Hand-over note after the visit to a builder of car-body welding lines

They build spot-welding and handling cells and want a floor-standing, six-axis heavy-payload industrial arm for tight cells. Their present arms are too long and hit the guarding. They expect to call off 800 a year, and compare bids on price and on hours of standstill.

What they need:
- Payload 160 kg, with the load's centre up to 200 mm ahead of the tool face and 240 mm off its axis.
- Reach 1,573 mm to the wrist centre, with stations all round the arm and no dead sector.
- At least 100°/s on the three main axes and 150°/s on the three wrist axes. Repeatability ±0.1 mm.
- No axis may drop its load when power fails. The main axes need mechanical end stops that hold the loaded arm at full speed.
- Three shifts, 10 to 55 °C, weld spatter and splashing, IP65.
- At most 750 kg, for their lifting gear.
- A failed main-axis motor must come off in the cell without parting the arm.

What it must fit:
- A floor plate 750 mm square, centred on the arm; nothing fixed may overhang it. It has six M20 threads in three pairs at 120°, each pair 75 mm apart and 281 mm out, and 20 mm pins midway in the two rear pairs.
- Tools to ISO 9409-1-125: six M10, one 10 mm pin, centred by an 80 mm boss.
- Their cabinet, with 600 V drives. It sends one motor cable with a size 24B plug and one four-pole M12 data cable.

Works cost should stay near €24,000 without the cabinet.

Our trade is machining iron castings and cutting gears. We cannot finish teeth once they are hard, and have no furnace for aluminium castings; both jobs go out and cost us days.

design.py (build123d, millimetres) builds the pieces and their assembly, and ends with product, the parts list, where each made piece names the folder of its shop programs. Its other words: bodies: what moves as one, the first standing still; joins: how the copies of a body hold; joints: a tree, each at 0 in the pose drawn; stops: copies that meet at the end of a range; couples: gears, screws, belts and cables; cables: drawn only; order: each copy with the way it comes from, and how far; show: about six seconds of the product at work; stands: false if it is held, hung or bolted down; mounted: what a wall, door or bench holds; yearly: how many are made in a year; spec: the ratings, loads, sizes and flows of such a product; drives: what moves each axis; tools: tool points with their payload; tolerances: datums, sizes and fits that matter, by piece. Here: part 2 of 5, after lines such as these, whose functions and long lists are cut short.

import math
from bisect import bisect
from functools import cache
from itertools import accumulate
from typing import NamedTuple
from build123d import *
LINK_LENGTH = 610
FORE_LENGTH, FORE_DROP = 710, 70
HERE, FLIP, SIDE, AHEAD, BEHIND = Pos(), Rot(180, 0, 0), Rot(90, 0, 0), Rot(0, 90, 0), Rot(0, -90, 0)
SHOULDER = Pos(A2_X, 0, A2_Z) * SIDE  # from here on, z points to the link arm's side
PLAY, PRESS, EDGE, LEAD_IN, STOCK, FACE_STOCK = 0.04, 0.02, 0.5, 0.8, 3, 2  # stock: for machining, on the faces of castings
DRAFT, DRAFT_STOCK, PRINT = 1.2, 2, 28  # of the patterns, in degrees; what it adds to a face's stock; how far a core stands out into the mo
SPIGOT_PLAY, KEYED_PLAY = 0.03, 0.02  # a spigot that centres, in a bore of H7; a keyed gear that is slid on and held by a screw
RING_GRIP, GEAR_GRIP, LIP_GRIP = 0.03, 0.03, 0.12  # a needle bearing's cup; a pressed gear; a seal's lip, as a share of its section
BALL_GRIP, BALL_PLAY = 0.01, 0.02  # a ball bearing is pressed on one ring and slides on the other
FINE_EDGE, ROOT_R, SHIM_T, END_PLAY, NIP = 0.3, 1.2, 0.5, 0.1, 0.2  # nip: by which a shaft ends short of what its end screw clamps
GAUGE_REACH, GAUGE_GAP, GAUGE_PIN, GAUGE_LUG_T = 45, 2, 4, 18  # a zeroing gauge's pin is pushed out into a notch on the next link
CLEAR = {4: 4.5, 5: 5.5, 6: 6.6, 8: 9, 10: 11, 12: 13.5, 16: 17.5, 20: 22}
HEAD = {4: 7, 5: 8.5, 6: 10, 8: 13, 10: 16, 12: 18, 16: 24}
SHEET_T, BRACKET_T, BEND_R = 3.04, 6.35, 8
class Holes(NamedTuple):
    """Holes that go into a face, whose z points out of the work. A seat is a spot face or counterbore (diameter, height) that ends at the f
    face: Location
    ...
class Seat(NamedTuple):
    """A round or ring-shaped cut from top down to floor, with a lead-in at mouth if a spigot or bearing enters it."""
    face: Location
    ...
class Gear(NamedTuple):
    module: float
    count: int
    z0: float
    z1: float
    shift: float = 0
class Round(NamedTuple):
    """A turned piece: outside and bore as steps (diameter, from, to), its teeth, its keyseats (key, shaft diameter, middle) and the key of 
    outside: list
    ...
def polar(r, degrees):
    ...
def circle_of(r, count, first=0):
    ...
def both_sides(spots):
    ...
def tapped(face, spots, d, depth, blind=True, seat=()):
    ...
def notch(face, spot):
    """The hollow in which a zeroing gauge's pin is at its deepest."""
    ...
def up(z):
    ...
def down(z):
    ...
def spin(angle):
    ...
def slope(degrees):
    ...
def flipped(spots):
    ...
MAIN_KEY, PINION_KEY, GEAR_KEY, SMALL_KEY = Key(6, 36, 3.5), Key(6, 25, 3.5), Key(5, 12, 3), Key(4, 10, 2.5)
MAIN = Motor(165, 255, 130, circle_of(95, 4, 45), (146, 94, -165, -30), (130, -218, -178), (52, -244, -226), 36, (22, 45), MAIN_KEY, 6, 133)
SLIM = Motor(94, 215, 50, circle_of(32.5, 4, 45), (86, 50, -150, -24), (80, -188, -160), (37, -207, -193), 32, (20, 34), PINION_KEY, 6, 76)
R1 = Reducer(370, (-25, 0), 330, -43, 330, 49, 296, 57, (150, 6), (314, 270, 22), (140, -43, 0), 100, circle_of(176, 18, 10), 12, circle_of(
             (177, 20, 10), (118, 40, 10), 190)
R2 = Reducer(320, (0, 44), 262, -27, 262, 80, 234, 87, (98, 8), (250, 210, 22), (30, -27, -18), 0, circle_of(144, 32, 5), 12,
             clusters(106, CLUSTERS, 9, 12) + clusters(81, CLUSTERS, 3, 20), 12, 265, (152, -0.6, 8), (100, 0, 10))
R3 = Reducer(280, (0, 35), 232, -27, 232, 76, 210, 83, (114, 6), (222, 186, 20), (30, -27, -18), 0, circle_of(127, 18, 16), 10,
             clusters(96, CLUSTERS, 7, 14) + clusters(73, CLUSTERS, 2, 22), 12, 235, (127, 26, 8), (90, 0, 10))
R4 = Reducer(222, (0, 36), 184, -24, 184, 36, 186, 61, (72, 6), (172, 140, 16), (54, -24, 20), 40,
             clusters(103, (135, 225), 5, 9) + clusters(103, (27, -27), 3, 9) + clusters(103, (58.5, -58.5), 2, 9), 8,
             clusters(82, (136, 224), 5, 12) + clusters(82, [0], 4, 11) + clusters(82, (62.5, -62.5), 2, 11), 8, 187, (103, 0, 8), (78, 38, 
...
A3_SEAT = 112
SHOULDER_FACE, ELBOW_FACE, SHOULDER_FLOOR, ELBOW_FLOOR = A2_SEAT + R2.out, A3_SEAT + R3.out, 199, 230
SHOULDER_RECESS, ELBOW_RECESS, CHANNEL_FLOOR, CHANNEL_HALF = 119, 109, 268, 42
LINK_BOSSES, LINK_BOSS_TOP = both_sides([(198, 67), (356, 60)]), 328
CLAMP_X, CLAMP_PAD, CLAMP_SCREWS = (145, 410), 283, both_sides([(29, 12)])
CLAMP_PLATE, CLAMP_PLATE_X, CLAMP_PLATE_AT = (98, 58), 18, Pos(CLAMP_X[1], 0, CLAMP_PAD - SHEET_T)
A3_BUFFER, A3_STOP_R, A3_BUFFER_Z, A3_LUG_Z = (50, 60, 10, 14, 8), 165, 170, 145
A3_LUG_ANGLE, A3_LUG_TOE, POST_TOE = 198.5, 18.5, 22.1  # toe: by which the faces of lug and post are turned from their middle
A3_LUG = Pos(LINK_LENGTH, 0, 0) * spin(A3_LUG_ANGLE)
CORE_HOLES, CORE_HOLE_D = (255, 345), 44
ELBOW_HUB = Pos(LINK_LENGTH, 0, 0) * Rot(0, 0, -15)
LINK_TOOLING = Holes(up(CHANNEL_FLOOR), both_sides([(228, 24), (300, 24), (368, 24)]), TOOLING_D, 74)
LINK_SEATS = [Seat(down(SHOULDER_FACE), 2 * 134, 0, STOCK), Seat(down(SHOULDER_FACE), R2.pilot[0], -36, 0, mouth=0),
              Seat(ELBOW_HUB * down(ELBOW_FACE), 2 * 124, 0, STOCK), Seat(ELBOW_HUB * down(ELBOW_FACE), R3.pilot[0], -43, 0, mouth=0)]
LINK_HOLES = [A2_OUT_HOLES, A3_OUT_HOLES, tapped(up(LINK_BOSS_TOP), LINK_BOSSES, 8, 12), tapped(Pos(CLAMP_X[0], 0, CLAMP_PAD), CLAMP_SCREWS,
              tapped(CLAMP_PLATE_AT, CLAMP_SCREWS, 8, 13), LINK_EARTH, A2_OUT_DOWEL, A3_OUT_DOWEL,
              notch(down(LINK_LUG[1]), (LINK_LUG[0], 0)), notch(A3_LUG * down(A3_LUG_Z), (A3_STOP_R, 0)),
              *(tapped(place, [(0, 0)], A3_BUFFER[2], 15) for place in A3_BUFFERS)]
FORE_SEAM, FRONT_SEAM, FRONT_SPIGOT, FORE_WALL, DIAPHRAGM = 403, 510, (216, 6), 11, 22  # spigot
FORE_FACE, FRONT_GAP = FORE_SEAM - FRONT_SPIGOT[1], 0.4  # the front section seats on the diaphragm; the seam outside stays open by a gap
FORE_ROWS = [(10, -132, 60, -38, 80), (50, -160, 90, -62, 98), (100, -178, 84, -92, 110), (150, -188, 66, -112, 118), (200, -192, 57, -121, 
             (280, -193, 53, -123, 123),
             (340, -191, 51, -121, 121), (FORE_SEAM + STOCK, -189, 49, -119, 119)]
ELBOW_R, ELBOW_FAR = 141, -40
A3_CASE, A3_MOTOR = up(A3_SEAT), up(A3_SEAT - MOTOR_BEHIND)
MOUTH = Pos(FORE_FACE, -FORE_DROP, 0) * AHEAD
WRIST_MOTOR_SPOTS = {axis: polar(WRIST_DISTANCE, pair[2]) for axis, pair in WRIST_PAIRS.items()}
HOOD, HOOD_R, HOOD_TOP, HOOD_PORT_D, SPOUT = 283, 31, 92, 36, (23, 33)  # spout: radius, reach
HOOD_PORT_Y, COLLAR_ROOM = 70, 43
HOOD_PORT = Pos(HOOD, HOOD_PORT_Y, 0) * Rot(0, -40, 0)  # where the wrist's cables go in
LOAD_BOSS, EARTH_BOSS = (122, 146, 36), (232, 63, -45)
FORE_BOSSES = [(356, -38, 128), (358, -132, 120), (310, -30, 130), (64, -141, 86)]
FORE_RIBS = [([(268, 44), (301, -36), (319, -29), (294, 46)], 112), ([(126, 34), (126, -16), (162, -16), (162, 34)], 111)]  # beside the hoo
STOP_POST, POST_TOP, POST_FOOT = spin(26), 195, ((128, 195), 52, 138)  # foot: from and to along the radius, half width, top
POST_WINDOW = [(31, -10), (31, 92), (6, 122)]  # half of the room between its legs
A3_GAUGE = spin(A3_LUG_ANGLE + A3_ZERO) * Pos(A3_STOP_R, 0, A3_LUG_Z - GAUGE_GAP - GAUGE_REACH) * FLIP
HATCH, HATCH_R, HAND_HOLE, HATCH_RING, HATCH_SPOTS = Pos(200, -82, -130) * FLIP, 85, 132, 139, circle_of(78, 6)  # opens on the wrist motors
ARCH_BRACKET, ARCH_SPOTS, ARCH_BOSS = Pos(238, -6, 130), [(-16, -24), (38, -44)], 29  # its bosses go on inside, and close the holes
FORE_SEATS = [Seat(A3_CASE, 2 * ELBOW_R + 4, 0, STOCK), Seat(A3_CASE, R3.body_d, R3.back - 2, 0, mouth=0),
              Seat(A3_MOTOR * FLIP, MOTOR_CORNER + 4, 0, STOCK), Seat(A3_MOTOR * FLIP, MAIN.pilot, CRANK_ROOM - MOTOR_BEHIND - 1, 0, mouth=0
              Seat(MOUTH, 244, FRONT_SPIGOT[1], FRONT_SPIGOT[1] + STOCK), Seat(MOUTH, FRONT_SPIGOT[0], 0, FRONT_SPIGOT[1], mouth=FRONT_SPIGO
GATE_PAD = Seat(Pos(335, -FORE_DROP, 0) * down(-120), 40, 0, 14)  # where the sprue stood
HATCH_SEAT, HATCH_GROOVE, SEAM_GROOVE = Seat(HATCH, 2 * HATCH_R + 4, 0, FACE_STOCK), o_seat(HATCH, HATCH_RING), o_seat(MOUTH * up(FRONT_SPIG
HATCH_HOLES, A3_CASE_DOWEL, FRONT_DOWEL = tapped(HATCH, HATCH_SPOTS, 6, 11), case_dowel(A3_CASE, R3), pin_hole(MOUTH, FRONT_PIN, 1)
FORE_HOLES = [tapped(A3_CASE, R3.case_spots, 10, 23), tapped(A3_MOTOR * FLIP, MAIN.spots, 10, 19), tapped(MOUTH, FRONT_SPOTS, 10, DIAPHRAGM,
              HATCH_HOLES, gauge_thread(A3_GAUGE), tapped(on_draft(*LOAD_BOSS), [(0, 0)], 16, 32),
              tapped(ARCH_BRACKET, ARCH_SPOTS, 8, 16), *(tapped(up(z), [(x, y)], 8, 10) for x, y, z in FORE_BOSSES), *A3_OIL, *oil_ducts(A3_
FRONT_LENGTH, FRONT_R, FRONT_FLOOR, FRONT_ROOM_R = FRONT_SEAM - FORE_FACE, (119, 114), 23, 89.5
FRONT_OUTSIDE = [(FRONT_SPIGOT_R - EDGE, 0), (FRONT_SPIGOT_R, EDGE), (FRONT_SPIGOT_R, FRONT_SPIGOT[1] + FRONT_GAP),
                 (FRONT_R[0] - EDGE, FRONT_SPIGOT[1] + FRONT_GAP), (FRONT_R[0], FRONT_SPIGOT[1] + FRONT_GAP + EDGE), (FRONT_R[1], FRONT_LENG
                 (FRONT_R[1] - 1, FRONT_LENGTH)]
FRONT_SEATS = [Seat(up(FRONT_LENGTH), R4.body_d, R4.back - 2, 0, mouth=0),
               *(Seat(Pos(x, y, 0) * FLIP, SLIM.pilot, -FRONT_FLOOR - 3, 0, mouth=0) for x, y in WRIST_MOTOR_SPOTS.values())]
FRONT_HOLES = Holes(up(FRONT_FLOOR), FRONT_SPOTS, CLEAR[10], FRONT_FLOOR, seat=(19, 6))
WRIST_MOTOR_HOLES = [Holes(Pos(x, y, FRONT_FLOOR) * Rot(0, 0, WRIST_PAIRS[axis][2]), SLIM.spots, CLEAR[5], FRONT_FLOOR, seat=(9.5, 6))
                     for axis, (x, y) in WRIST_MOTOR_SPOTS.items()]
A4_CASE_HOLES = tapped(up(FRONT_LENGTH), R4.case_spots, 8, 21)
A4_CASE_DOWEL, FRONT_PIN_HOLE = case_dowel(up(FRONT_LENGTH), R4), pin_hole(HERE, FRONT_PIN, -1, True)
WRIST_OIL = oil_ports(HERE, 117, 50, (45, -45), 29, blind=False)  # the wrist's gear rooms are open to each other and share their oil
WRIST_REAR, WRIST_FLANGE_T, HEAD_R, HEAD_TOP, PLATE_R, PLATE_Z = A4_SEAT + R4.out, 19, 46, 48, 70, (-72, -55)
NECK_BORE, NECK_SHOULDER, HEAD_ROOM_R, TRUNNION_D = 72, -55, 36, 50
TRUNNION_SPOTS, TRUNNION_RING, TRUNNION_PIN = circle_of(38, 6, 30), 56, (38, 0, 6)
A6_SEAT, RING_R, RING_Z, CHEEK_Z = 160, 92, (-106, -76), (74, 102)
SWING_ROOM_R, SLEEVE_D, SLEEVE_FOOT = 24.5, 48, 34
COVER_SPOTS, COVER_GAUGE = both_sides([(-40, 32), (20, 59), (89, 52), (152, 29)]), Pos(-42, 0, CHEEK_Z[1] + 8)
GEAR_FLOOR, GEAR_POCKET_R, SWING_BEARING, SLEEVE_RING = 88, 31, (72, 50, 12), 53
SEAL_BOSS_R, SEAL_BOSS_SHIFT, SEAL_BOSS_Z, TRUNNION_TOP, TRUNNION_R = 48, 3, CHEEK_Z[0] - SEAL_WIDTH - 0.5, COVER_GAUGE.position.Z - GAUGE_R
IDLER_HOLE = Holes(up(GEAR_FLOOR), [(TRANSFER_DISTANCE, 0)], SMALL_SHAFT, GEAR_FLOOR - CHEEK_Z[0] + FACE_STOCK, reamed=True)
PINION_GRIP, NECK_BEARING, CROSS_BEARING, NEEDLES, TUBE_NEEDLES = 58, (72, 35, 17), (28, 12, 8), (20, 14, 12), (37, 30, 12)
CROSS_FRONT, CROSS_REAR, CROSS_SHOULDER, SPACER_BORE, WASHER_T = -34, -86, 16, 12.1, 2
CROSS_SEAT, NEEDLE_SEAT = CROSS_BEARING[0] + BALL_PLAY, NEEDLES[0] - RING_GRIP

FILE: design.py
# The inner shaft's mitre gear thrusts on the tube shaft's nose through a needle thrust bearing, which a gear spacer centres
THRUST_NEEDLES = (29, 16, 4)
TUBE_NOSE = -SMALL_MITRE.back - THRUST_NEEDLES[2]


def pinion(motor, gear, neck, seated=True):
    """Its keyed shank slides into the rotor by hand, and the centre screw clamps its shoulder; a sun gear, which is not bent, seats on the shank's end."""
    shank, depth = motor.socket
    end = EDGE * seated - depth
    screw = Holes(up(PINION_GRIP - depth), [(0, 0)], CLEAR[motor.screw], PINION_GRIP, seat=(HEAD[motor.screw] + 1, gear.z1 + depth - PINION_GRIP))
    return Round([(shank - KEYED_PLAY / 2, end, 0), (neck, 0, gear.z0), (gear.module * (gear.count + 2 + 2 * gear.shift), gear.z0, gear.z1)], [], gear,
                 [(motor.key, shank, -depth / 2 - 2)], holes=[screw], root=ROOT_R * seated)


def wheel(gear, bore, key=None, holes=[]):
    return Round([(gear.module * (gear.count + 2), gear.z0, gear.z1)], [(bore, gear.z0, gear.z1)], gear, keyway=key, holes=holes, edge=FINE_EDGE)


A1_PINION, INPUT_PINION = pinion(MAIN, A1_PINION_GEAR, 30), pinion(MAIN, SUN_GEAR, 23, seated=False)
CENTRE_GEAR_HOLES = Holes(up(CENTRE_GEAR_TEETH.z1), circle_of(61, 8), CLEAR[6], CENTRE_GEAR_TEETH.z1)
CENTRE_GEAR = wheel(CENTRE_GEAR_TEETH, 104, holes=[CENTRE_GEAR_HOLES])
MOTOR_FACE = FORE_FACE - FORE_LENGTH
WRIST_PINIONS = {axis: pinion(SLIM, Gear(2, count, z - MOTOR_FACE, z - MOTOR_FACE + WHEEL_WIDTH), 28) for axis, (count, z, _) in WRIST_PAIRS.items()}
WHEEL_BORES = {4: (50, GEAR_KEY), 5: (28, SMALL_KEY), 6: (SMALL_MITRE.bore, SMALL_KEY)}
WRIST_WHEELS = {axis: wheel(Gear(2, WRIST_TEETH - count, z, z + WHEEL_WIDTH), *WHEEL_BORES[axis]) for axis, (count, z, _) in WRIST_PAIRS.items()}
WHEEL_4, WHEEL_5, WHEEL_6 = (WRIST_PAIRS[axis][1] for axis in (4, 5, 6))
NECK_FRONT, NECK_REAR = NECK_SHOULDER - NECK_BEARING[2], WRIST_REAR + R4.pilot[1] + END_PLAY
BIG_SHOULDER, SMALL_SHOULDER = -BIG_MITRE.back - SHIM_T, -SMALL_MITRE.back - SHIM_T  # a shim behind a mitre gear is chosen to set its backlash
NECK_SPACER = Round([(NECK_BORE - 4 * PLAY, NECK_REAR + NECK_BEARING[2], NECK_FRONT)], [(NECK_BORE - 8, NECK_REAR + NECK_BEARING[2], NECK_FRONT)])

TUBE_SHAFT = Round([(28 + GEAR_GRIP, WHEEL_5, WHEEL_5 + WHEEL_WIDTH), (TUBE_NEEDLES[1] - BALL_GRIP, WHEEL_5 + WHEEL_WIDTH, NECK_REAR),
                    (NECK_BEARING[1] + BALL_GRIP, NECK_REAR, NECK_REAR + NECK_BEARING[2]), (42, NECK_REAR + NECK_BEARING[2], NECK_FRONT),
                    (NECK_BEARING[1] + BALL_GRIP, NECK_FRONT, BIG_SHOULDER), (BIG_MITRE.bore + GEAR_GRIP, BIG_SHOULDER, TUBE_NOSE)],
                   [(NEEDLE_SEAT, WHEEL_5, WHEEL_5 + NEEDLES[2] + 1), (NEEDLES[1] + 2, WHEEL_5 + NEEDLES[2] + 1, TUBE_NOSE - NEEDLES[2] - 1),
                    (NEEDLE_SEAT, TUBE_NOSE - NEEDLES[2] - 1, TUBE_NOSE)],
                   keyseats=[(SMALL_KEY, 28, WHEEL_5 + WHEEL_WIDTH / 2), (GEAR_KEY, BIG_MITRE.bore, (BIG_SHOULDER + TUBE_NOSE) / 2)], edge=FINE_EDGE)
SMALL_MIDDLE = -(SMALL_MITRE.front + SMALL_MITRE.back) / 2
MITRE_SEAT, MITRE_KEYSEAT = (SMALL_SHAFT, SMALL_SHOULDER, -SMALL_MITRE.front + 1), (SMALL_KEY, SMALL_SHAFT, SMALL_MIDDLE)
INNER_SHAFT = Round([(SMALL_SHAFT, WHEEL_6, WHEEL_6 + WHEEL_WIDTH), (NEEDLES[1] - BALL_GRIP, WHEEL_6 + WHEEL_WIDTH, TUBE_NOSE),
                     (SMALL_SHAFT, TUBE_NOSE, MITRE_SEAT[2])], keyseats=[(SMALL_KEY, SMALL_SHAFT, WHEEL_6 + WHEEL_WIDTH / 2), MITRE_KEYSEAT], edge=FINE_EDGE)
TRANSFER_MIDDLE = (TRANSFER_GEAR.z0 + TRANSFER_GEAR.z1) / 2
TRANSFER_KEY = SMALL_KEY._replace(length=TRANSFER_GEAR.z1 - TRANSFER_GEAR.z0, form="B")  # bears over the gear's whole width, between spacer and end washer
# A cross shaft's end screw clamps gear, spacers and both inner rings against its shoulder
CROSS_SHAFT = Round([(SMALL_SHAFT - KEYED_PLAY, TRANSFER_GEAR.z0 + NIP, CROSS_REAR), (CROSS_BEARING[1] + BALL_GRIP, CROSS_REAR, CROSS_FRONT),
                     (CROSS_SHOULDER, CROSS_FRONT, SMALL_SHOULDER), MITRE_SEAT],
                    keyseats=[(TRANSFER_KEY, SMALL_SHAFT, TRANSFER_MIDDLE), MITRE_KEYSEAT], holes=[tapped(down(TRANSFER_GEAR.z0 + NIP), [(0, 0)], 5, 8)])
TRANSFER = wheel(TRANSFER_GEAR, SMALL_SHAFT, TRANSFER_KEY)
GEAR_SPACER, CROSS_SPACER = (Round([(CROSS_SHOULDER, *ends)], [(SPACER_BORE, *ends)], edge=FINE_EDGE)
                             for ends in ((TRANSFER_GEAR.z1, CROSS_REAR), (CROSS_REAR + CROSS_BEARING[2], CROSS_FRONT - CROSS_BEARING[2])))
IDLER_BEARING = TRANSFER_GEAR.z1 - CROSS_BEARING[2] - 2
IDLER = Round([(56, TRANSFER_GEAR.z0, TRANSFER_GEAR.z1)],
              [(CROSS_BEARING[0] - BALL_GRIP, TRANSFER_GEAR.z0, TRANSFER_GEAR.z1 - 2), (24, TRANSFER_GEAR.z1 - 2, TRANSFER_GEAR.z1)], TRANSFER_GEAR)
IDLER_PIN = Round([(CROSS_BEARING[1], IDLER_BEARING + NIP, TRANSFER_GEAR.z1 - 2), (CROSS_SHOULDER, TRANSFER_GEAR.z1 - 2, -GEAR_FLOOR),
                   (IDLER_HOLE.d + GEAR_GRIP, -GEAR_FLOOR, -CHEEK_Z[0] - 0.5)],
                  holes=[tapped(down(IDLER_BEARING + NIP), [(0, 0)], 5, 8)])
CROSS_WAIST = CROSS_REAR + CROSS_BEARING[2] + END_PLAY, CROSS_FRONT - CROSS_BEARING[2]
CROSS_BORE = [(CROSS_SEAT, CROSS_REAR, CROSS_WAIST[0]), (24, *CROSS_WAIST), (CROSS_SEAT, CROSS_WAIST[1], CROSS_FRONT)]
TRUNNION_HOLES = Holes(down(-HEAD_TOP - 8), TRUNNION_SPOTS, CLEAR[6], 8, seat=(11, TRUNNION_TOP - HEAD_TOP - 8))
TRUNNION = Round([(SWING_BEARING[1] + BALL_GRIP, CROSS_REAR, -TRUNNION_TOP), (2 * TRUNNION_R, -TRUNNION_TOP, -HEAD_TOP), (TRUNNION_D - BALL_PLAY, -HEAD_TOP, CROSS_FRONT)], CROSS_BORE,
                 holes=[TRUNNION_HOLES, notch(down(-TRUNNION_TOP), (COVER_GAUGE.position.X, 0)), pin_hole(up(-HEAD_TOP), TRUNNION_PIN, 1, True)])
SLEEVE_LEAD = CROSS_FRONT - CROSS_BEARING[2] - 2  # the sleeve grips only between its bearings, so as not to pinch them
SLEEVE = Round([(SLEEVE_D - PLAY, CROSS_REAR, -CHEEK_Z[0]), (SLEEVE_D + 3 * PRESS, -CHEEK_Z[0], SLEEVE_LEAD), (SLEEVE_D - PLAY, SLEEVE_LEAD, CROSS_FRONT)], CROSS_BORE)
CABLE_TUBE = Round([(TUBE_COLLAR[0], BASE_CEILING - TUBE_COLLAR[1], BASE_CEILING), (TUBE_D + 4 * PRESS, BASE_CEILING, BASE_TOP), (TUBE_D - 5 * PLAY, BASE_TOP, TUBE_TOP)],
                   [(TUBE_BORE, BASE_CEILING - TUBE_COLLAR[1], TUBE_TOP)])
TUBE_FLARE, TUBE_TAPER = 4, (85, 8)  # the end that opens the seal's lip: diameter, length

# ---- Converter box, from its floor
BOX = Pos(-222, 35, 486) * BEHIND  # its x points up
BOX_SIZE, BOX_CORNER, BOX_DEPTH, BOX_WALL, BOX_FLOOR = (152, 130), 8, 104, 5, 8
# The gasket is soft closed-cell EPDM sponge, ASTM D1056 2A2, on which the lid stays flat between its corner screws; they are run down to this gap and locked
GASKET_WINDOW, GASKET_CORNER, GASKET_T, LID_Z = (BOX_SIZE[0] - 2 * BOX_WALL, BOX_SIZE[1] - 2 * BOX_WALL), 29, 2, BOX_DEPTH + 1.4
LID_SPOTS, BOARD_SPOTS, BOX_SPOTS = both_sides([(-67, 56), (67, 56)]), both_sides([(-50, 44), (20, 44)]), both_sides([(-58, 28), (-28, 28)])
GLAND_SPOTS = [(36, y) for y in (-39, -13, 13, 39)] + [(58, y) for y in (-26, 0, 26)]
SOCKET_SPOTS, SOCKET_HEIGHT, GLAND_LENGTH = [(x - 38, y) for x, y in GLAND_SPOTS], 7, 22
BOARD_X, BOARD_SIZE, BOARD_CORNER, BOARD_T, BOARD_BOSS, SPACER_LENGTH = -15, (82, 100), 3, 1.6, 18, 20
BOARD_Z = BOARD_BOSS + SPACER_LENGTH
BOX_SEATS = [Seat(up(BOX_DEPTH), 210, 0, FACE_STOCK), Seat(FLIP, 210, 0, FACE_STOCK)]
BOX_HOLES = [tapped(up(BOX_DEPTH), LID_SPOTS, 5, 14), tapped(up(BOARD_BOSS), BOARD_SPOTS, 4, 10, seat=(10, 3)), tapped(FLIP, BOX_SPOTS, 6, 12),
             Holes(FLIP, GLAND_SPOTS, 12, BOX_FLOOR, 1.5)]

# ---- Conduit and its brackets
CONDUIT_D, CLAMP_D, CLAMP_WIDTH, CLAMP_HEIGHT, CLAMP_FOOT = 56, 80, 30, 46, (56, 42, 6)
FOOT_OFFSET = (CLAMP_FOOT[0] - CLAMP_WIDTH) / 2
RING_D, RING_T, RING_SPOTS = 96, 6, circle_of(40.5, 2, 90)
RUN, RIB_PITCH, TIES = (104, 464), 6, (117.5, 381.5)  # the straight run on the link arm, and the ties on it


class Angle(NamedTuple):
    """A sheet bracket: its foot lies on z = 0 below y = 0, and its shelf stands up behind y = 0. Outlines and holes are (x, y) on the foot and (x, z) on the shelf."""
    foot: list
    shelf: list
    foot_holes: tuple
    shelf_holes: tuple


def on_shelf(x, z, turn):
    return Pos(x, 0, z) * Rot(-90, 0, 0) * Rot(0, 0, turn)


def clamp_holes(clamp):
    return [tuple((clamp * Pos(x, y, 0)).position)[::2] for x, y in CLAMP_SCREWS], CLEAR[8]


LOOP_CLAMP, ARCH_CLAMP = on_shelf(-12, 40, 180), on_shelf(12, 32, 230)
LOOP = Angle([(-58, -18), (-40, -39), (62, -39)], [(62, 18), (14, 66), (-58, 66)], (LOOP_SPOTS, CLEAR[10]), clamp_holes(LOOP_CLAMP))
ARCH = Angle([(-34, -18), (-78, -18), (-78, -58), (-20, -62), (52, -56)], [(52, 36), (4, 82), (-34, 54)], (ARCH_SPOTS, CLEAR[8]), clamp_holes(ARCH_CLAMP))
BOX_RISE = BOX.position.Z - BOX_BRACKET.position.Z
BOX_ANGLE = Angle([(-45, -44), (45, -44)], [(45, 128), (-45, 128)], (BOX_FOOT_SPOTS, CLEAR[10]), ([(y, BOX_RISE + x) for x, y in BOX_SPOTS], CLEAR[6]))
REAR_OUTLINE = [(-50, -68), (28, -68), (42, -100), (70, -100), (70, 20), (40, 52), (-50, 52)]


# ---- Sketches and features that many pieces share
def outline(points, plane=Plane.XY, radius=0):
    """A polygon on a plane, with every corner off the axis rounded if a radius is given."""
    with BuildSketch(plane) as sketch:
        Polygon(*points, align=None)
        if radius:
            fillet([v for v in sketch.vertices() if abs(v.X) > 1e-6], radius)
    return sketch.sketch


def half_section(points, rounds={}):
    """The section (r, z) of a body about z; rounds gives the radius at some of its corners, by their index."""
    with BuildSketch(Plane.XZ) as sketch:
        Polygon(*points, align=None)
        for k, radius in rounds.items():
            fillet(sketch.vertices().sort_by_distance((*points[k], 0))[0], radius)
    return sketch.sketch


def turned(points):
    return Solid.revolve(Face(Wire.make_polygon([(r, 0, z) for r, z in points])), 360, Axis.Z)


def ring(inner, outer, z0, z1):
    return turned([(inner / 2, z0), (outer / 2, z0), (outer / 2, z1), (inner / 2, z1)])


def cone(r0, r1, z0, z1):
    return turned([(0, z0), (r0, z0), (r1, z1), (0, z1)])


def boss(r, z0, z1, edge=2, draft=4):
    """A drafted boss from z0 up to z1, with a round edge."""
    solid = cone(r + (z1 - z0) * math.tan(math.radians(draft)), r, z0, z1)
    return solid.fillet(edge, solid.edges().filter_by(GeomType.CIRCLE).sort_by(Axis.Z)[-1:])


def block(x, y, z, edge=0):
    solid = Solid.make_box(x[1] - x[0], y[1] - y[0], z[1] - z[0], Plane((x[0], y[0], z[0])))
    return solid.fillet(edge, solid.edges()) if edge else solid


def parted(x, z, half):
    """A block that has these sizes at y = half and y = -half, and grows by the draft toward the parting between them."""
    grow = 2 * half * math.tan(math.radians(DRAFT))
    with BuildPart() as piece:
        with BuildSketch(Plane.XZ):
            with Locations((sum(x) / 2, sum(z) / 2)):
                Rectangle(x[1] - x[0] + grow, z[1] - z[0] + grow)
        extrude(amount=half, both=True, taper=DRAFT)
    return piece.part


def contour(steps, inside=False, edge=EDGE):
    """(r, z) along stepped diameters, with each outer corner chamfered; a step lower than the chamfer becomes a lead-in."""
    way, points = -1 if inside else 1, []
    for k, (d, z0, z1) in enumerate(steps):
        r = d / 2
        before = way * (r - steps[k - 1][0] / 2) if k else math.inf
        after = way * (r - steps[k + 1][0] / 2) if k + 1 < len(steps) else math.inf
        points += [(r - way * edge, z0), (r, z0 + edge)] if before > edge + 0.05 else [(r, z0 + edge * (before > 0))]
        points += [(r, z1 - edge), (r - way * edge, z1)] if after > edge + 0.05 else [(r, z1 - edge * (after > 0))]
    return points


def stepped(outside, bore=(), edge=EDGE, open_start=False, open_end=False, root=0):
    """The half section of stepped diameters round a stepped bore; an open end has no chamfer, since teeth follow."""
    points = contour(outside, edge=edge)
    points[:2] = [(outside[0][0] / 2, outside[0][1])] if open_start else points[:2]
    points[-2:] = [(outside[-1][0] / 2, outside[-1][2])] if open_end else points[-2:]
    return half_section(points + (contour(bore, True, edge)[::-1] if bore else [(0, outside[-1][2]), (0, outside[0][1])]), {2: root} if root else {})


def drilled_depth(holes):
    return holes.depth + (3 * holes.pitch if holes.blind else 0)


def core_size(holes):
    return round(holes.d - holes.pitch + 0.01, 1) if holes.pitch else holes.d


def hole_tools(holes):
    r, core, depth = holes.d / 2, core_size(holes) / 2, drilled_depth(holes)
    mouth = [(0, holes.seat[1] + 0.1), (holes.seat[0] / 2, holes.seat[1] + 0.1), (holes.seat[0] / 2, 0), (r, 0)] if holes.seat else [(0, 1), (r, 1)]
    end = [(r, -holes.depth), (core, -holes.depth), (core, -depth), (0, -depth - 0.6 * core)] if holes.blind else [(r, -depth - 1), (0, -depth - 1)]
    tool = turned(mouth + end)
    return [place * tool for place in holes.places()]


def drill(*sets):
    """Cuts holes, with their seats; threads are plain, and a blind hole ends in the drill's point."""
    if sets:
        add([tool for holes in sets for tool in hole_tools(holes)], mode=Mode.SUBTRACT)


def machine(seats):
    """Cuts faces and bores into a casting."""
    for seat in seats:
        r, top = seat.d / 2, seat.top + 0.2
        wall = [(r, top)] if seat.mouth is None else [(r, seat.mouth - LEAD_IN), (r + LEAD_IN + 0.2, seat.mouth + 0.2)]
        add(seat.face * turned([(seat.inner / 2, seat.floor), (r, seat.floor), *wall, (seat.inner / 2, wall[-1][1])]), mode=Mode.SUBTRACT)


def half_tooth(count, shift, r):
    """Half the angle that a 20 degree involute tooth takes up at radius r, in modules."""
    pressure, base = math.radians(20), count / 2 * math.cos(math.radians(20))
    here = math.acos(min(base / r, 1))
    return math.degrees((math.pi / 2 + 2 * shift * math.tan(pressure) - BACKLASH) / count + math.tan(pressure) - pressure - math.tan(here) + here)


def toothed(gear):
    """The outline of a spur gear at its rear face, with a tooth on +x."""
    root, tip = gear.count / 2 - 1.25 + gear.shift, gear.count / 2 + 1 + gear.shift
    start = max(gear.count / 2 * math.cos(math.radians(20)), root)
    edges, step = [], 360 / gear.count
    for k in range(gear.count):
        at = lambda r, side, turn=0: (*polar(r * gear.module, (k + turn) * step + side * half_tooth(gear.count, gear.shift, r)), gear.z0)
        for side in (-1, 1):
            edges.append(Edge.make_three_point_arc(at(start, side), at((start + tip) / 2, side), at(tip, side)))
            if start > root:
                edges.append(Edge.make_line(at(root, side), at(start, side)))
        edges += [Edge.make_three_point_arc(at(tip, -1), at(tip, 0), at(tip, 1)), Edge.make_three_point_arc(at(root, 1), at(root, 0, 0.5), at(root, -1, 1))]
    return Face(Wire(edges))


def keyway_top(key, d):
    return d / 2 + key.w - key.sunk + 0.2


def cut_keyway(key, d, z0, z1):
    add(block((0, keyway_top(key, d)), (-key.w / 2, key.w / 2), (z0, z1)), mode=Mode.SUBTRACT)


def key_place(key, d, z):
    """Where a key lies in its shaft: x along the shaft, z outward."""
    return Pos(d / 2 - key.sunk, 0, z) * AHEAD


def keyseat_outline(key, place):
    with BuildSketch(Plane(place)) as sketch:
        SlotOverall(key.seat_length(), key.w)
    return sketch.sketch


def round_piece(sizes):
    gear = sizes.gear
    plain = [step for step in sizes.outside if not gear or step[1] != gear.z0]
    with BuildPart() as piece:
        if plain:
            revolve(stepped(plain, (), sizes.edge, gear and gear.z1 == plain[0][1], gear and gear.z0 == plain[-1][2], sizes.root), Axis.Z)
        if gear:
            extrude(toothed(gear), gear.z1 - gear.z0, dir=(0, 0, 1))
        if sizes.bore:
            revolve(half_section(contour(sizes.bore, True, sizes.edge) + [(0, sizes.bore[-1][2]), (0, sizes.bore[0][1])]), Axis.Z, mode=Mode.SUBTRACT)
        for key, d, z in sizes.keyseats:
            extrude(keyseat_outline(key, key_place(key, d, z)), key.w, mode=Mode.SUBTRACT)
        if sizes.keyway:
            cut_keyway(sizes.keyway, *sizes.bore[0])
        drill(*sizes.holes)
    return piece.part


# ---- Lofted bodies
def section(x, y0, y1, z0, z1, n, mid, slope):
    """The outline across X at x: y0 to y1 wide at height mid, z0 to z1 high. n: 2 an ellipse, 6 nearly square, above and below. Both halves lean in from mid by slope, the draft."""
    y, half, edges = (y0 + y1) / 2, (y1 - y0) / 2, []
    for high, power in zip((z1 - mid, z0 - mid), n):
        lean = min(slope * abs(high), 0.6 * half)
        turns = [k * math.pi / 400 for k in range(401)]
        rise = [abs(math.sin(t)) ** (2 / power) if 0 < k < 400 else 0 for k, t in enumerate(turns)]
        fine = [Vector(x, y + (half - lean * r) * math.copysign(abs(math.cos(t)) ** (2 / power), math.cos(t)), mid + high * r) for t, r in zip(turns, rise)]
        run = [0, *accumulate((b - a).length for a, b in zip(fine, fine[1:]))]
        spots = [(bisect(run, s := run[-1] * k / 12) - 1, s) for k in range(1, 12)]
        points = [fine[0], *(fine[i] + (fine[i + 1] - fine[i]) * ((s - run[i]) / (run[i + 1] - run[i])) for i, s in spots), fine[-1]]
        ways = [Vector(0, -lean, way * high).normalized() * (run[-1] / 12) for way in (1, -1)]
        edges.append(Edge.make_spline(points, ways, parameters=list(range(13)), scale=False))
    return Wire(edges)


def even(rows, count):
    """Rows at even steps, on curves that pass through the given ones and never overshoot them."""
    steps = [math.hypot(b[0] - a[0], max(abs(v - u) for u, v in zip(a[1:], b[1:]))) for a, b in zip(rows, rows[1:])]
    rates = [[(v - u) / h for u, v in zip(a, b)] for a, b, h in zip(rows, rows[1:], steps)]
    slopes = [rates[0], *([2 * p * q / (p + q) if p * q > 0 else 0 for p, q in zip(a, b)] for a, b in zip(rates, rates[1:])), rates[-1]]
    out = []
    for i in range(count):
        s, k = i * sum(steps) / (count - 1), 0
        while k < len(steps) - 1 and s > steps[k]:
            s, k = s - steps[k], k + 1
        t, h = s / steps[k], steps[k]
        out.append([(1 + 2 * t) * (1 - t) ** 2 * a + t * (1 - t) ** 2 * h * p + t * t * (3 - 2 * t) * b + t * t * (t - 1) * h * q
                    for a, b, p, q in zip(rows[k], rows[k + 1], slopes[k], slopes[k + 1])])
    return out


def body(rows, n, mid, count, wall=0, draft=1.5):
    """A smooth solid along X through rows (x, y0, y1, z0, z1), widest at height mid; with wall, the room inside it."""
    rows = even([(x, y0 + wall, y1 - wall, z0 + wall, z1 - wall) for x, y0, y1, z0, z1 in rows], count)
    near = [(rows[max(k - 1, 0)], rows[min(k + 1, count - 1)]) for k in range(count)]
    steep = [min(math.hypot(1, max(abs(b[1] - a[1]), abs(b[2] - a[2])) / (b[0] - a[0])), 4) for a, b in near]
    return Solid.make_loft([section(*row, n, mid, math.tan(math.radians(draft)) * s) for row, s in zip(rows, steep)])


def finished(casting, seats, holes):
    with BuildPart() as piece:
        add(casting)
        machine(seats)
        drill(*holes)
    return piece.part


# ---- Base
def base_pocket(middle, grow=0):
    """One of the pockets between a foot and a rib; grown, the wall behind it."""
    span = POCKET_SPAN + grow / 2
    with BuildSketch(Plane.XY.offset(POCKET_FLOOR - grow)) as plan:
        Polygon((0, 0), polar(330, middle - span / 2), polar(330, middle + span / 2), align=None)
        Circle(POCKET_R + 4 - grow, mode=Mode.SUBTRACT)
        fillet(plan.vertices(), 10)
    return Solid.extrude_taper(plan.sketch.face(), (0, 0, BASE_TOP), -1.5)


@cache
def base_outside():
    with BuildPart() as base:
        revolve(half_section(BASE_CONE, {2: 6, 3: 8, 4: 14, 5: 6}), Axis.Z)
        add([base_pocket(middle) for middle in POCKET_MIDDLES], mode=Mode.SUBTRACT)
        with BuildSketch() as feet:
            with PolarLocations(0, 3):
                Polygon((200, -110), (262, -FOOT_HALF - 2), (FOOT_R - 6, -FOOT_HALF), (FOOT_R + 2, 0), (FOOT_R - 6, FOOT_HALF), (262, FOOT_HALF + 2), (200, 110),
                        align=None)
            fillet([v for v in feet.vertices() if math.hypot(v.X, v.Y) > 250], 14)
        extrude(amount=FOOT_H + FACE_STOCK, taper=2)
        for side in (1, -1):
            for r, top in LUG_STEPS:
                with BuildSketch(Plane.XY.offset(BASE_RIM_H - 2).rotated((0, 0, side * LUG_AZIMUTH))):
                    with Locations((r - 28, 0)):
                        RectangleRounded(60, LUG_WIDTH + (r - 228) / 2, 7)
                extrude(amount=top - BASE_RIM_H + 2, taper=1.5)
        with BuildSketch():  # the housing behind the connector plate
            with Locations((PANEL_X + 36, 0)):
                RectangleRounded(80 + 2 * (PANEL_Z * math.tan(math.radians(PANEL_LEAN)) - 4), PANEL_SIZE[1] + 30, 8)
        extrude(amount=PANEL_Z + PANEL_SIZE[0] / 2 + 4, taper=PANEL_LEAN)
        with BuildSketch():
            with Locations(*both_sides([(sum(BUTTRESS_X) / 2, sum(BUTTRESS_Y) / 2)])):
                RectangleRounded(BUTTRESS_X[1] - BUTTRESS_X[0], BUTTRESS_Y[1] - BUTTRESS_Y[0], 7)
        extrude(amount=BUTTRESS_TOP, taper=DRAFT)
        for points, top in ((STRUT, STRUT_TOP), (STRUT_FOOT, BASE_RIM_H - 2)):
            for side in (points, flipped(points[::-1])):
                extrude(outline(side, radius=6), top, taper=DRAFT)
        add(Pos(*A1_NOTCH, 0) * boss(12, STRUT_TOP - 2, NOTCH_BOSS_TOP))
        with BuildSketch(Plane.XY.offset(DRAIN_Z - 40).rotated((0, 0, DRAIN_AZIMUTH))):
            with Locations((DRAIN_R - 14, 0)):
                RectangleRounded(30, 36, 5)
        extrude(amount=53, taper=1.5)
        extrude(base.faces().sort_by(Axis.Z)[0], STOCK, dir=(0, 0, -1))
    return base.part

@cache
def base_room():
    with BuildPart() as room:
        revolve(half_section(BASE_ROOM, {3: 20, 4: 12}), Axis.Z)
        add([base_pocket(middle, 18) for middle in POCKET_MIDDLES], mode=Mode.SUBTRACT)
        azimuth, r, width, end = TRAY_RIB
        add([spin(side * azimuth) * block((r, BASE_RIM_R), (-width / 2, width / 2), (end, BASE_CEILING), 4) for side in (1, -1)], mode=Mode.SUBTRACT)
        add(cone(TUBE_D / 2 - STOCK, TUBE_D / 2 - STOCK, 100, BASE_TOP + STOCK))
        with BuildSketch(Plane(PANEL).offset(2)):
            RectangleRounded(*PANEL_WINDOW, 10)
        extrude(amount=-90)
    return room.part


@cache
def base_casting():
    return base_outside() - base_room()


def make_base():
    return finished(base_casting(), [*BASE_SEATS, *GUIDE_SEATS, TRAY_SEAT], BASE_HOLES)


def make_connector_plate():
    with BuildPart() as plate:
        with BuildSketch():
            RectangleRounded(*PANEL_SIZE, 6)
            with Locations(*PANEL_SPOTS):
                Circle(CLEAR[6] / 2, mode=Mode.SUBTRACT)
            with Locations(INLET_AT):
                RectangleRounded(*INLET_CUTOUT, 3, mode=Mode.SUBTRACT)
                with Locations(*INLET_SPOTS):
                    Circle(CLEAR[4] / 2, mode=Mode.SUBTRACT)
            with Locations(DATA_AT):
                Circle((DATA_THREAD[0] + 0.3) / 2, mode=Mode.SUBTRACT)
        extrude(amount=SHEET_T)
    return plate.part


def make_cable_tray():
    with BuildPart() as tray:
        with BuildSketch():
            Circle(TRAY_D / 2)
            for spots, d in ((TRAY_SPOTS, CLEAR[6]), ([(TRAY_CLAMP * Pos(x, y, 0)).position for x, y in CLAMP_SCREWS], CLEAR[8])):
                with Locations(*spots):
                    Circle(d / 2, mode=Mode.SUBTRACT)
        extrude(amount=SHEET_T)
    return tray.part


def make_stop_guide():
    with BuildPart() as bar:
        Box(GUIDE_BAR, GUIDE_BAR, 2 * GUIDE_HALF)
        drill(GUIDE_HOLES)
    return bar.part


@cache
def dog_outside():
    (width, height, length), (horn, top, thickness) = DOG_SLEEVE, DOG_HORN
    with BuildPart() as dog:
        with BuildSketch():
            RectangleRounded(width, height, 10)
        extrude(amount=length / 2, both=True, taper=DRAFT)
        with BuildSketch():
            with Locations((0, top / 2)):
                RectangleRounded(horn, top, 8)
        extrude(amount=thickness / 2, both=True, taper=DRAFT)
    return dog.part


def make_stop_dog():
    with BuildPart() as dog:
        add(dog_outside())
        Box(DOG_SQUARE, DOG_SQUARE, DOG_SLEEVE[2], mode=Mode.SUBTRACT)
    return dog.part


def flared(points):
    """The cable tube's bore, with a wide mouth where the cables come in."""
    (r, z), rest = points[1], points[2:]
    return [(r + TUBE_FLARE, z - EDGE), (r, z - EDGE + TUBE_FLARE), *rest]


def tapered(points):
    """The cable tube's outside, with its taper in place of the last chamfer."""
    r, end = points[-2][0], TUBE_TAPER[0] / 2
    return [*points[:-2], (r, TUBE_TOP - TUBE_TAPER[1] * (r - end) / (CABLE_TUBE.outside[-1][0] / 2 - end)), (end, TUBE_TOP)]


def make_cable_tube():
    with BuildPart() as tube:
        revolve(half_section(tapered(contour(CABLE_TUBE.outside)) + flared(contour(CABLE_TUBE.bore, True))[::-1]), Axis.Z)
    return tube.part


# ---- Skirt, stop and column
@cache
def skirt_casting():
    top, under = SKIRT_TOP + STOCK, SKIRT_UNDER - STOCK
    with BuildPart() as skirt:
        revolve(half_section([(R1.body_d / 2 - STOCK, SKIRT_BOTTOM), (SKIRT_NECK_R - 1, SKIRT_BOTTOM), (SKIRT_NECK_R, under), (SKIRT_R - 2, under), (SKIRT_R, top),
                              (SKIRT_BORE / 2 - 2, top),
                              (SKIRT_BORE / 2 - 4, A1_SEAT_Z + STOCK), (R1.body_d / 2 - 1.5, A1_SEAT_Z + STOCK)], {1: 3}), Axis.Z)
        with BuildSketch(Plane.XY.offset(under)):
            with PolarLocations(NOTCH_R + 25, NOTCHES, 180 / NOTCHES):
                RectangleRounded(52, NOTCH_WIDTH + 2, 4)
        extrude(amount=NOTCH_TOP - under, taper=3, mode=Mode.SUBTRACT)
        with BuildSketch(Plane(A1_GAUGE)):
            with Locations((-14, 0)):
                SlotOverall(58, 30)
        extrude(amount=-GAUGE_LUG_T, taper=3)
    return skirt.part


def make_skirt():
    return finished(skirt_casting(), [*SKIRT_SEATS, SKIRT_GROOVE], [SKIRT_TOOLING, *SKIRT_HOLES])


@cache
def stop_casting():
    x, z, r, length = STOP_NOSE
    with BuildPart() as stop:
        with BuildSketch(Plane.XY.offset(SKIRT_UNDER + STOCK)) as plan:
            Polygon((0, 0), polar(300, -STOP_SPAN / 2), polar(300, STOP_SPAN / 2), align=None)
            Circle(STOP_R[1], mode=Mode.INTERSECT)
            Circle(STOP_R[0], mode=Mode.SUBTRACT)
            fillet(plan.vertices(), 7)
        extrude(amount=-STOP_T - FACE_STOCK - STOCK, taper=1.5)
        add(body([(at, -half, half, bottom, top) for at, half, bottom, top in STOP_ARM], (4, 4), z, 8, draft=3))
        add(Pos(x, 0, z) * SIDE * revolve(half_section([(0, -length / 2), (r, 2 - length / 2), (r, length / 2 - 2), (0, length / 2)], {1: 4, 2: 4}), Axis.Z,
                                          mode=Mode.PRIVATE))
    return stop.part


def make_stop_bracket():
    return finished(stop_casting(), STOP_SEATS, STOP_HOLES)


def motor_recess(depth):
    """Room for a main motor's flange and its pinion, as cast, about the motor's face."""
    return turned([(0, -depth), (MOTOR_RECESS_R + (depth - STOCK) * slope(DRAFT), -depth), (MOTOR_RECESS_R, -STOCK), (31, -STOCK), (30, MOTOR_BEHIND - CRANK_ROOM),
                   (0, MOTOR_BEHIND - CRANK_ROOM)])


def reducer_room(reducer):
    """Room for a main reducer's spigot and crank gears, as cast, about its mounting face; with the print of its core."""
    r = reducer.body_d / 2 - STOCK
    return turned([(0, STOCK + PRINT), (r - 0.7, STOCK + PRINT), (r, STOCK), (r - 0.7, reducer.back - 4), (104, reducer.back - 8), (102, -CRANK_ROOM), (0, -CRANK_ROOM)])


def pad(x, y, top, corner=4):
    """A drafted block that rises from the parting z = 0."""
    with BuildPart() as piece:
        with BuildSketch():
            with Locations((sum(x) / 2, sum(y) / 2)):
                RectangleRounded(x[1] - x[0], y[1] - y[0], corner + abs(top) * slope(DRAFT))
        extrude(amount=top, taper=DRAFT)
        fillet(piece.faces().sort_by(Axis.Z)[-1 if top > 0 else 0].edges(), corner - 1)
    return piece.part


@cache
def column_outside():
    """The deck leaves a pattern that is parted below its dome; the sides of wall, barrel and buffer arm leave two core boxes along the A2 axis."""
    parting, back = up(COLUMN_PARTING), WALL_Y - WALL_T - 3
    with BuildPart() as column:
        with BuildPart():
            extrude(outline(WALL[::-1], Plane.XZ.offset(A2_SEAT + STOCK), 12), WALL_T, both=True, taper=DRAFT)
            add(parting * pad((-160, 300), (-160, -back), 320), mode=Mode.INTERSECT)
            add(parting * pad((-151, -97), (-120, -69), 183))  # for the rear plate
            extrude(outline(WALL_PANEL[::-1], Plane.XZ.offset(WALL_Y), 10), -PANEL_DEPTH, taper=3, mode=Mode.SUBTRACT)
            add(block((-200, 300), (-200, -WALL_Y), (0, 700)), mode=Mode.SUBTRACT)
        revolve(half_section(DECK, {6: 20, 7: 40, 8: 60}), Axis.Z)
        extrude(outline(GUSSET, Plane.XZ.offset(back + 10), 10), -back - 10 - GUSSET_Y, taper=DRAFT)
        add(parting * SIDE * parted((-92, 16), (160, SKIRT_R + 2 + STOCK), 18))  # for the loop bracket
        add(parting * pad((-213, -161), (-14, 84), BOX_BRACKET.position.Z - COLUMN_PARTING))
        add(parting * spin(-46) * pad((205, SKIRT_R + 5), (-32, 32), -16, 3))  # for the A1 zero mark
        add([parting * spin(math.degrees(math.atan2(y, x))) * pad((180, 264), (-19, 19), LUG_TOP - COLUMN_PARTING, 6) for x, y in LIFTING_SPOTS])
        add(A2_CASE * up(STOCK) * pad((-20, 20), (140, BARREL_R + 1), -76, 3))  # for an eyebolt
        add([Pos(x, y, 0) * boss(10, DECK_TOP - 2, HOLDER_Z) for x, y in HOLDER_SPOTS])
        add([place * boss(9, -10, 0) for place in EARTH_HOLES.places()])
        add(A1_MOTOR * cone(86, 84, -75, STOCK))
        add([A1_MOTOR * Pos(x, y, 0) * cone(17, 15, COLUMN_PARTING - A1_MOTOR_Z, STOCK) for x, y in MAIN.spots])
        add(Solid.make_loft([Plane(SHOULDER * Pos(x, y, BUFFER_Z) * AHEAD) * Wire.make_ellipse(a, b) for x, y, a, b in BUFFER_ARM]))
        extrude(outline(BUFFER_WEB[0], Plane(SHOULDER * up(BUFFER_WEB[1][1])), 8), BUFFER_WEB[1][0] - BUFFER_WEB[1][1], taper=DRAFT)
        add([place * cone(24, BUFFER[0] / 2, -26, 0) for place in (FRONT_BUFFER, REAR_BUFFER)])
        add(REAR_BUFFER * Pos(0, -60, 0) * Rot(-90, 0, 0) * pad((-28, 28), (-0.6, 45), 62, 3))
        add([A2_GAUGE * pad((-45, -11), (-18, 18), 26, 5), A2_GAUGE * pad((-36, 17), (-18, 18), -GAUGE_LUG_T, 5)])
        add([A2_CASE * cone(BARREL_R + 5, BARREL_R + 9, STOCK, 200), A2_CASE * Pos(*polar(BARREL_R + 5, 128), 0) * cone(22, 23, STOCK, 40)], mode=Mode.SUBTRACT)
        add(SHOULDER * revolve(half_section([(0, BARREL_FAR), (148, BARREL_FAR), (158, 30), (BARREL_R, A2_SEAT + STOCK), (0, A2_SEAT + STOCK)], {1: 8, 2: 80}), Axis.Z,
                               mode=Mode.PRIVATE))
        add([A2_CASE * reducer_room(R2), A2_MOTOR * motor_recess(60)], mode=Mode.SUBTRACT)
    return column.part


@cache
def column_core():
    """The A1 gear room, on prints below it and in the holes for cable tube and pinion."""
    with BuildPart() as core:
        revolve(half_section(GEAR_ROOM, {3: 15, 4: 15}), Axis.Z)
        add([cone(TUBE_D / 2, TUBE_D / 2 - 1.4, 320, DECK_TOP + PRINT), A1_MOTOR * cone(35, 32.5, -75, STOCK + PRINT)])
        add([A1_MOTOR * Pos(x, y, 0) * FLIP * boss(MOTOR_BOSS[0], 0, A1_MOTOR_Z - MOTOR_BOSS[1], 3, 8) for x, y in MAIN.spots if x > 0], mode=Mode.SUBTRACT)
    return core.part


@cache
def column_casting():
    return column_outside() - column_core()


def make_column():
    return finished(column_casting(), [*COLUMN_SEATS, SPIGOT_END, LOOP_SEAT], [*COLUMN_HOLES, A2_CASE_DOWEL, COLUMN_PIN_HOLE])


# ---- Link arm
def link_rows(first=-math.inf, last=math.inf):
    return [(x, -half, half, z0, z1) for x, half, z0, z1 in LINK_ROWS if first <= x <= last]


def link_channel(grow=0):
    """The trough in the outer face that the conduit lies in."""
    floor, half = CHANNEL_FLOOR - grow, CHANNEL_HALF + grow
    return Solid.extrude(outline([(-half, floor), (half, floor), (half + 14, 350), (-half - 14, 350)], Plane.YZ.offset(60), 12 + grow).face(), (LINK_LENGTH - 120, 0, 0))


def link_recess(r, floor):
    return revolve(half_section([(0, floor), (r, floor), (r + 7, 340), (0, 340)], {1: 3}), Axis.Z, mode=Mode.PRIVATE)


def stop_block(toe, root, end):
    """The lug or the post of A3's stop, drafted from its root to its end. Its faces stand half a buffer's length short of the radii at this angle."""
    grow = abs(root - A3_BUFFER_Z) * slope(DRAFT)
    side = [tuple(Vector(A3_STOP_R + x, grow - A3_BUFFER[1] / 2).rotate(Axis.Z, toe))[:2] for x in (-22 - grow, A3_BUFFER[0] / 2 + 2 + grow)]
    with BuildPart() as stop:
        extrude(outline(flipped(side) + side[::-1], Plane.XY.offset(root), 4 + grow), end - root, taper=DRAFT)
    return stop.part


@cache
def link_outside():
    with BuildPart() as link:
        add(body(link_rows(), (4.5, 6), LINK_PARTING, 40))
        add([cone(130, 133, SHOULDER_FACE - STOCK, 195), ELBOW_HUB * cone(121, 123, ELBOW_FACE - STOCK, 212)])
        add(link_channel(), mode=Mode.SUBTRACT)
        add([link_recess(SHOULDER_RECESS, SHOULDER_FLOOR + 2), ELBOW_HUB * link_recess(ELBOW_RECESS, ELBOW_FLOOR + 2)], mode=Mode.SUBTRACT)
        add([boss(62, SHOULDER_FLOOR, SHOULDER_FLOOR + 8), ELBOW_HUB * boss(61, ELBOW_FLOOR, ELBOW_FLOOR + 6)])
        add([cone(R2.pilot[0] / 2 - 4, R2.pilot[0] / 2 - 2, 160, 220), ELBOW_HUB * cone(R3.pilot[0] / 2 - 4, R3.pilot[0] / 2 - 2, 180, 245)], mode=Mode.SUBTRACT)
        add([Pos(x, y, 0) * boss(12, CHANNEL_FLOOR + 2, LINK_BOSS_TOP, draft=6) for x, y in LINK_BOSSES])
        with BuildSketch(Plane.XY.offset(CHANNEL_FLOOR - 2)):
            with Locations((CLAMP_X[0] + FOOT_OFFSET, 0)):
                RectangleRounded(CLAMP_FOOT[0] + 4, CLAMP_FOOT[1] + 4, 6)
        extrude(amount=CLAMP_PAD - CHANNEL_FLOOR + 2, taper=3)
        with BuildSketch(Plane.XY.offset(CHANNEL_FLOOR - 2)):
            with Locations((CLAMP_X[1] + CLAMP_PLATE_X, 0)):
                RectangleRounded(CLAMP_PLATE[0] + 3, CLAMP_PLATE[1] + 1, 6)
        extrude(amount=CLAMP_PAD - SHEET_T - CHANNEL_FLOOR + 2, taper=3)
        add(A3_LUG * stop_block(A3_LUG_TOE, LINK_PARTING, A3_LUG_Z))
        add(Pos(LINK_LUG[0], 0, 0) * FLIP * boss(LINK_LUG_D / 2, -LINK_PARTING + 8, -LINK_LUG[1], draft=6))  # meets the A2 buffers
        for x, y, r in ((*polar(134, 236), 19), (LINK_LENGTH + 139, 0, 22)):
            add([Pos(x, y, 0) * boss(r - 1, LINK_PARTING, LINK_PARTING + 16), Pos(x, y, 0) * FLIP * boss(r - 1, -LINK_PARTING, 16 - LINK_PARTING)])
    return link.part


@cache
def link_room():
    with BuildPart() as room:
        add(body(link_rows(150, 450), (4.5, 6), LINK_PARTING + 22, 12, LINK_WALL))
        add(link_channel(LINK_WALL), mode=Mode.SUBTRACT)
        add([Pos(x, 0, 0) * cone(CORE_HOLE_D / 2 - 2, CORE_HOLE_D / 2, 175, 230) for x in CORE_HOLES])
    return room.part


@cache
def link_casting():
    return link_outside() - link_room()


def make_link_arm():
    return finished(link_casting(), LINK_SEATS, [LINK_TOOLING, *LINK_HOLES])


# ---- Forearm
@cache
def forearm_outside():
    """As it leaves a pattern that is parted at z = 0; side cores form the spout's bore, the post's window and the underside of the gauge's lug."""
    foot, half, top = POST_FOOT
    with BuildPart() as forearm:
        with BuildPart():  # the spout runs down to the parting
            add(HOOD_PORT * cone(SPOUT[0], SPOUT[0], 0, SPOUT[1]))
            add(pad((HOOD - 40, HOOD - 10), (HOOD_PORT_Y - SPOUT[0] - 2, HOOD_PORT_Y + SPOUT[0] + 2), 46, 12))
            add(HOOD_PORT * ring(0, 120, SPOUT[1], 80), mode=Mode.SUBTRACT)
        with BuildPart():
            add([STOP_POST * stop_block(POST_TOE, 0, POST_TOP), STOP_POST * pad(foot, (-half, half), top, 5)])
            extrude(outline(POST_WINDOW + [(-y, z) for y, z in POST_WINDOW[::-1]], Plane(STOP_POST * Location(Plane.YZ)), 6), foot[1], both=True, mode=Mode.SUBTRACT)
        add(body(FORE_ROWS, (2, 2), 0, 20, draft=0))
        revolve(half_section([(0, ELBOW_FAR), (ELBOW_R, ELBOW_FAR), (ELBOW_R + 1, 0), (ELBOW_R - 1.2, A3_SEAT + STOCK), (0, A3_SEAT + STOCK)], {1: 6}), Axis.Z)
        add(Pos(HOOD, 0, 0) * Rot(-90, 0, 0) * revolve(half_section([(0, 30), (HOOD_R + 4, 30), (HOOD_R, HOOD_TOP), (0, HOOD_TOP + 2)], {2: 4}), Axis.Z, mode=Mode.PRIVATE))
        add([pad((x - r, x + r), (30, y), z + math.copysign(r, z), r / 2.5) for (x, y, z), r in ((LOAD_BOSS, 24), (EARTH_BOSS, 11))])
        add([Pos(x, y, 0) * boss(11, z - 60, z, draft=7) for x, y, z in FORE_BOSSES])
        add([ARCH_BRACKET * Pos(x, y, 0) * boss(12, -40, 0, draft=8) for x, y in ARCH_SPOTS] + [HATCH * boss(HATCH_R + 1, -70, FACE_STOCK, 1, DRAFT)])
        for points, height in FORE_RIBS:
            extrude(outline(points, radius=7), height, taper=DRAFT)
        with BuildSketch(Plane(A3_GAUGE)):
            with Locations((-12, 0)):
                SlotOverall(56, 32)
        extrude(amount=-GAUGE_LUG_T, taper=3)
        add([A3_MOTOR * motor_recess(170), A3_CASE * cone(ELBOW_R + 4, ELBOW_R + 6, STOCK, 90), HOOD_PORT * ring(0, HOOD_PORT_D, 0, SPOUT[1]),
             HOOD_PORT * ring(0, COLLAR_ROOM, SPOUT[1], 2 * SPOUT[1])], mode=Mode.SUBTRACT)
    return forearm.part


@cache
def forearm_cores():
    """For the A3 reducer's room; for the wrist motors' room, on a print in the hatch; and for the diaphragm, on a print before the mouth."""
    mouth = FRONT_SPIGOT[1] + STOCK
    with BuildPart() as room:
        add(body(FORE_ROWS[2:], (2, 2), 0, 14, FORE_WALL, 0))
        add([turned([(0, -150), (ELBOW_R + 1, -150), (ELBOW_R - 2, 0), (ELBOW_R + 1, 150), (0, 150)]), MOUTH * ring(0, 300, -DIAPHRAGM, 30)], mode=Mode.SUBTRACT)
        add([ARCH_BRACKET * Pos(x, y, 0) * FLIP * boss(11, 0, ARCH_BOSS, draft=8) for x, y in ARCH_SPOTS], mode=Mode.SUBTRACT)
        add([Pos(HOOD, 0, 0) * Rot(-90, 0, 0) * cone(HOOD_R - 7, HOOD_R - 7, 20, HOOD_TOP - 7), HATCH * cone(HAND_HOLE / 2 + 1.7, HAND_HOLE / 2 - 0.9, -75, 40)])
    with BuildPart() as diaphragm:
        add([MOUTH * Pos(x, y, 0) * cone(SLIM.frame / 2 + 2.5, SLIM.frame / 2 + 3.1, -DIAPHRAGM, mouth) for x, y in [(0, 0), *WRIST_MOTOR_SPOTS.values()]])
        add(MOUTH * turned([(0, mouth), (FRONT_R[0] + 2, mouth), (FRONT_R[0] + 2, mouth + PRINT), (0, mouth + PRINT + 10)]))
    return [A3_CASE * reducer_room(R3) + A3_MOTOR * motor_recess(A3_SEAT - MOTOR_BEHIND), room.part, diaphragm.part]


@cache
def forearm_casting():
    return forearm_outside() - forearm_cores()


def make_forearm_housing():
    return finished(forearm_casting(), [*FORE_SEATS, GATE_PAD, HATCH_SEAT, HATCH_GROOVE, SEAM_GROOVE], [*FORE_HOLES, A3_CASE_DOWEL, FRONT_DOWEL])


def front_room():
    return revolve(half_section([(0, FRONT_FLOOR + FACE_STOCK), (FRONT_ROOM_R - 0.5, FRONT_FLOOR + FACE_STOCK), (FRONT_ROOM_R + 1.2, FRONT_LENGTH + STOCK),
                                 (0, FRONT_LENGTH + STOCK)], {1: 3}), Axis.Z, mode=Mode.PRIVATE)


def front_casting():
    with BuildPart() as front:
        add([cone(FRONT_R[0] + STOCK, FRONT_R[1] + STOCK, -STOCK, FRONT_LENGTH + STOCK)])
        add([front_room(), *(Pos(x, y, 0) * cone(SLIM.pilot / 2 - STOCK - 1, SLIM.pilot / 2 - STOCK, -STOCK, FRONT_FLOOR + 3) for x, y in WRIST_MOTOR_SPOTS.values())],
            mode=Mode.SUBTRACT)
    return front.part

def make_forearm_front():
    with BuildPart() as front:
        revolve(half_section([(0, 0), *FRONT_OUTSIDE, (0, FRONT_LENGTH)]), Axis.Z)
        add(front_room(), mode=Mode.SUBTRACT)
        machine(FRONT_SEATS)
        drill(FRONT_HOLES, *WRIST_MOTOR_HOLES, A4_CASE_HOLES, A4_CASE_DOWEL, FRONT_PIN_HOLE, *WRIST_OIL)
    return front.part
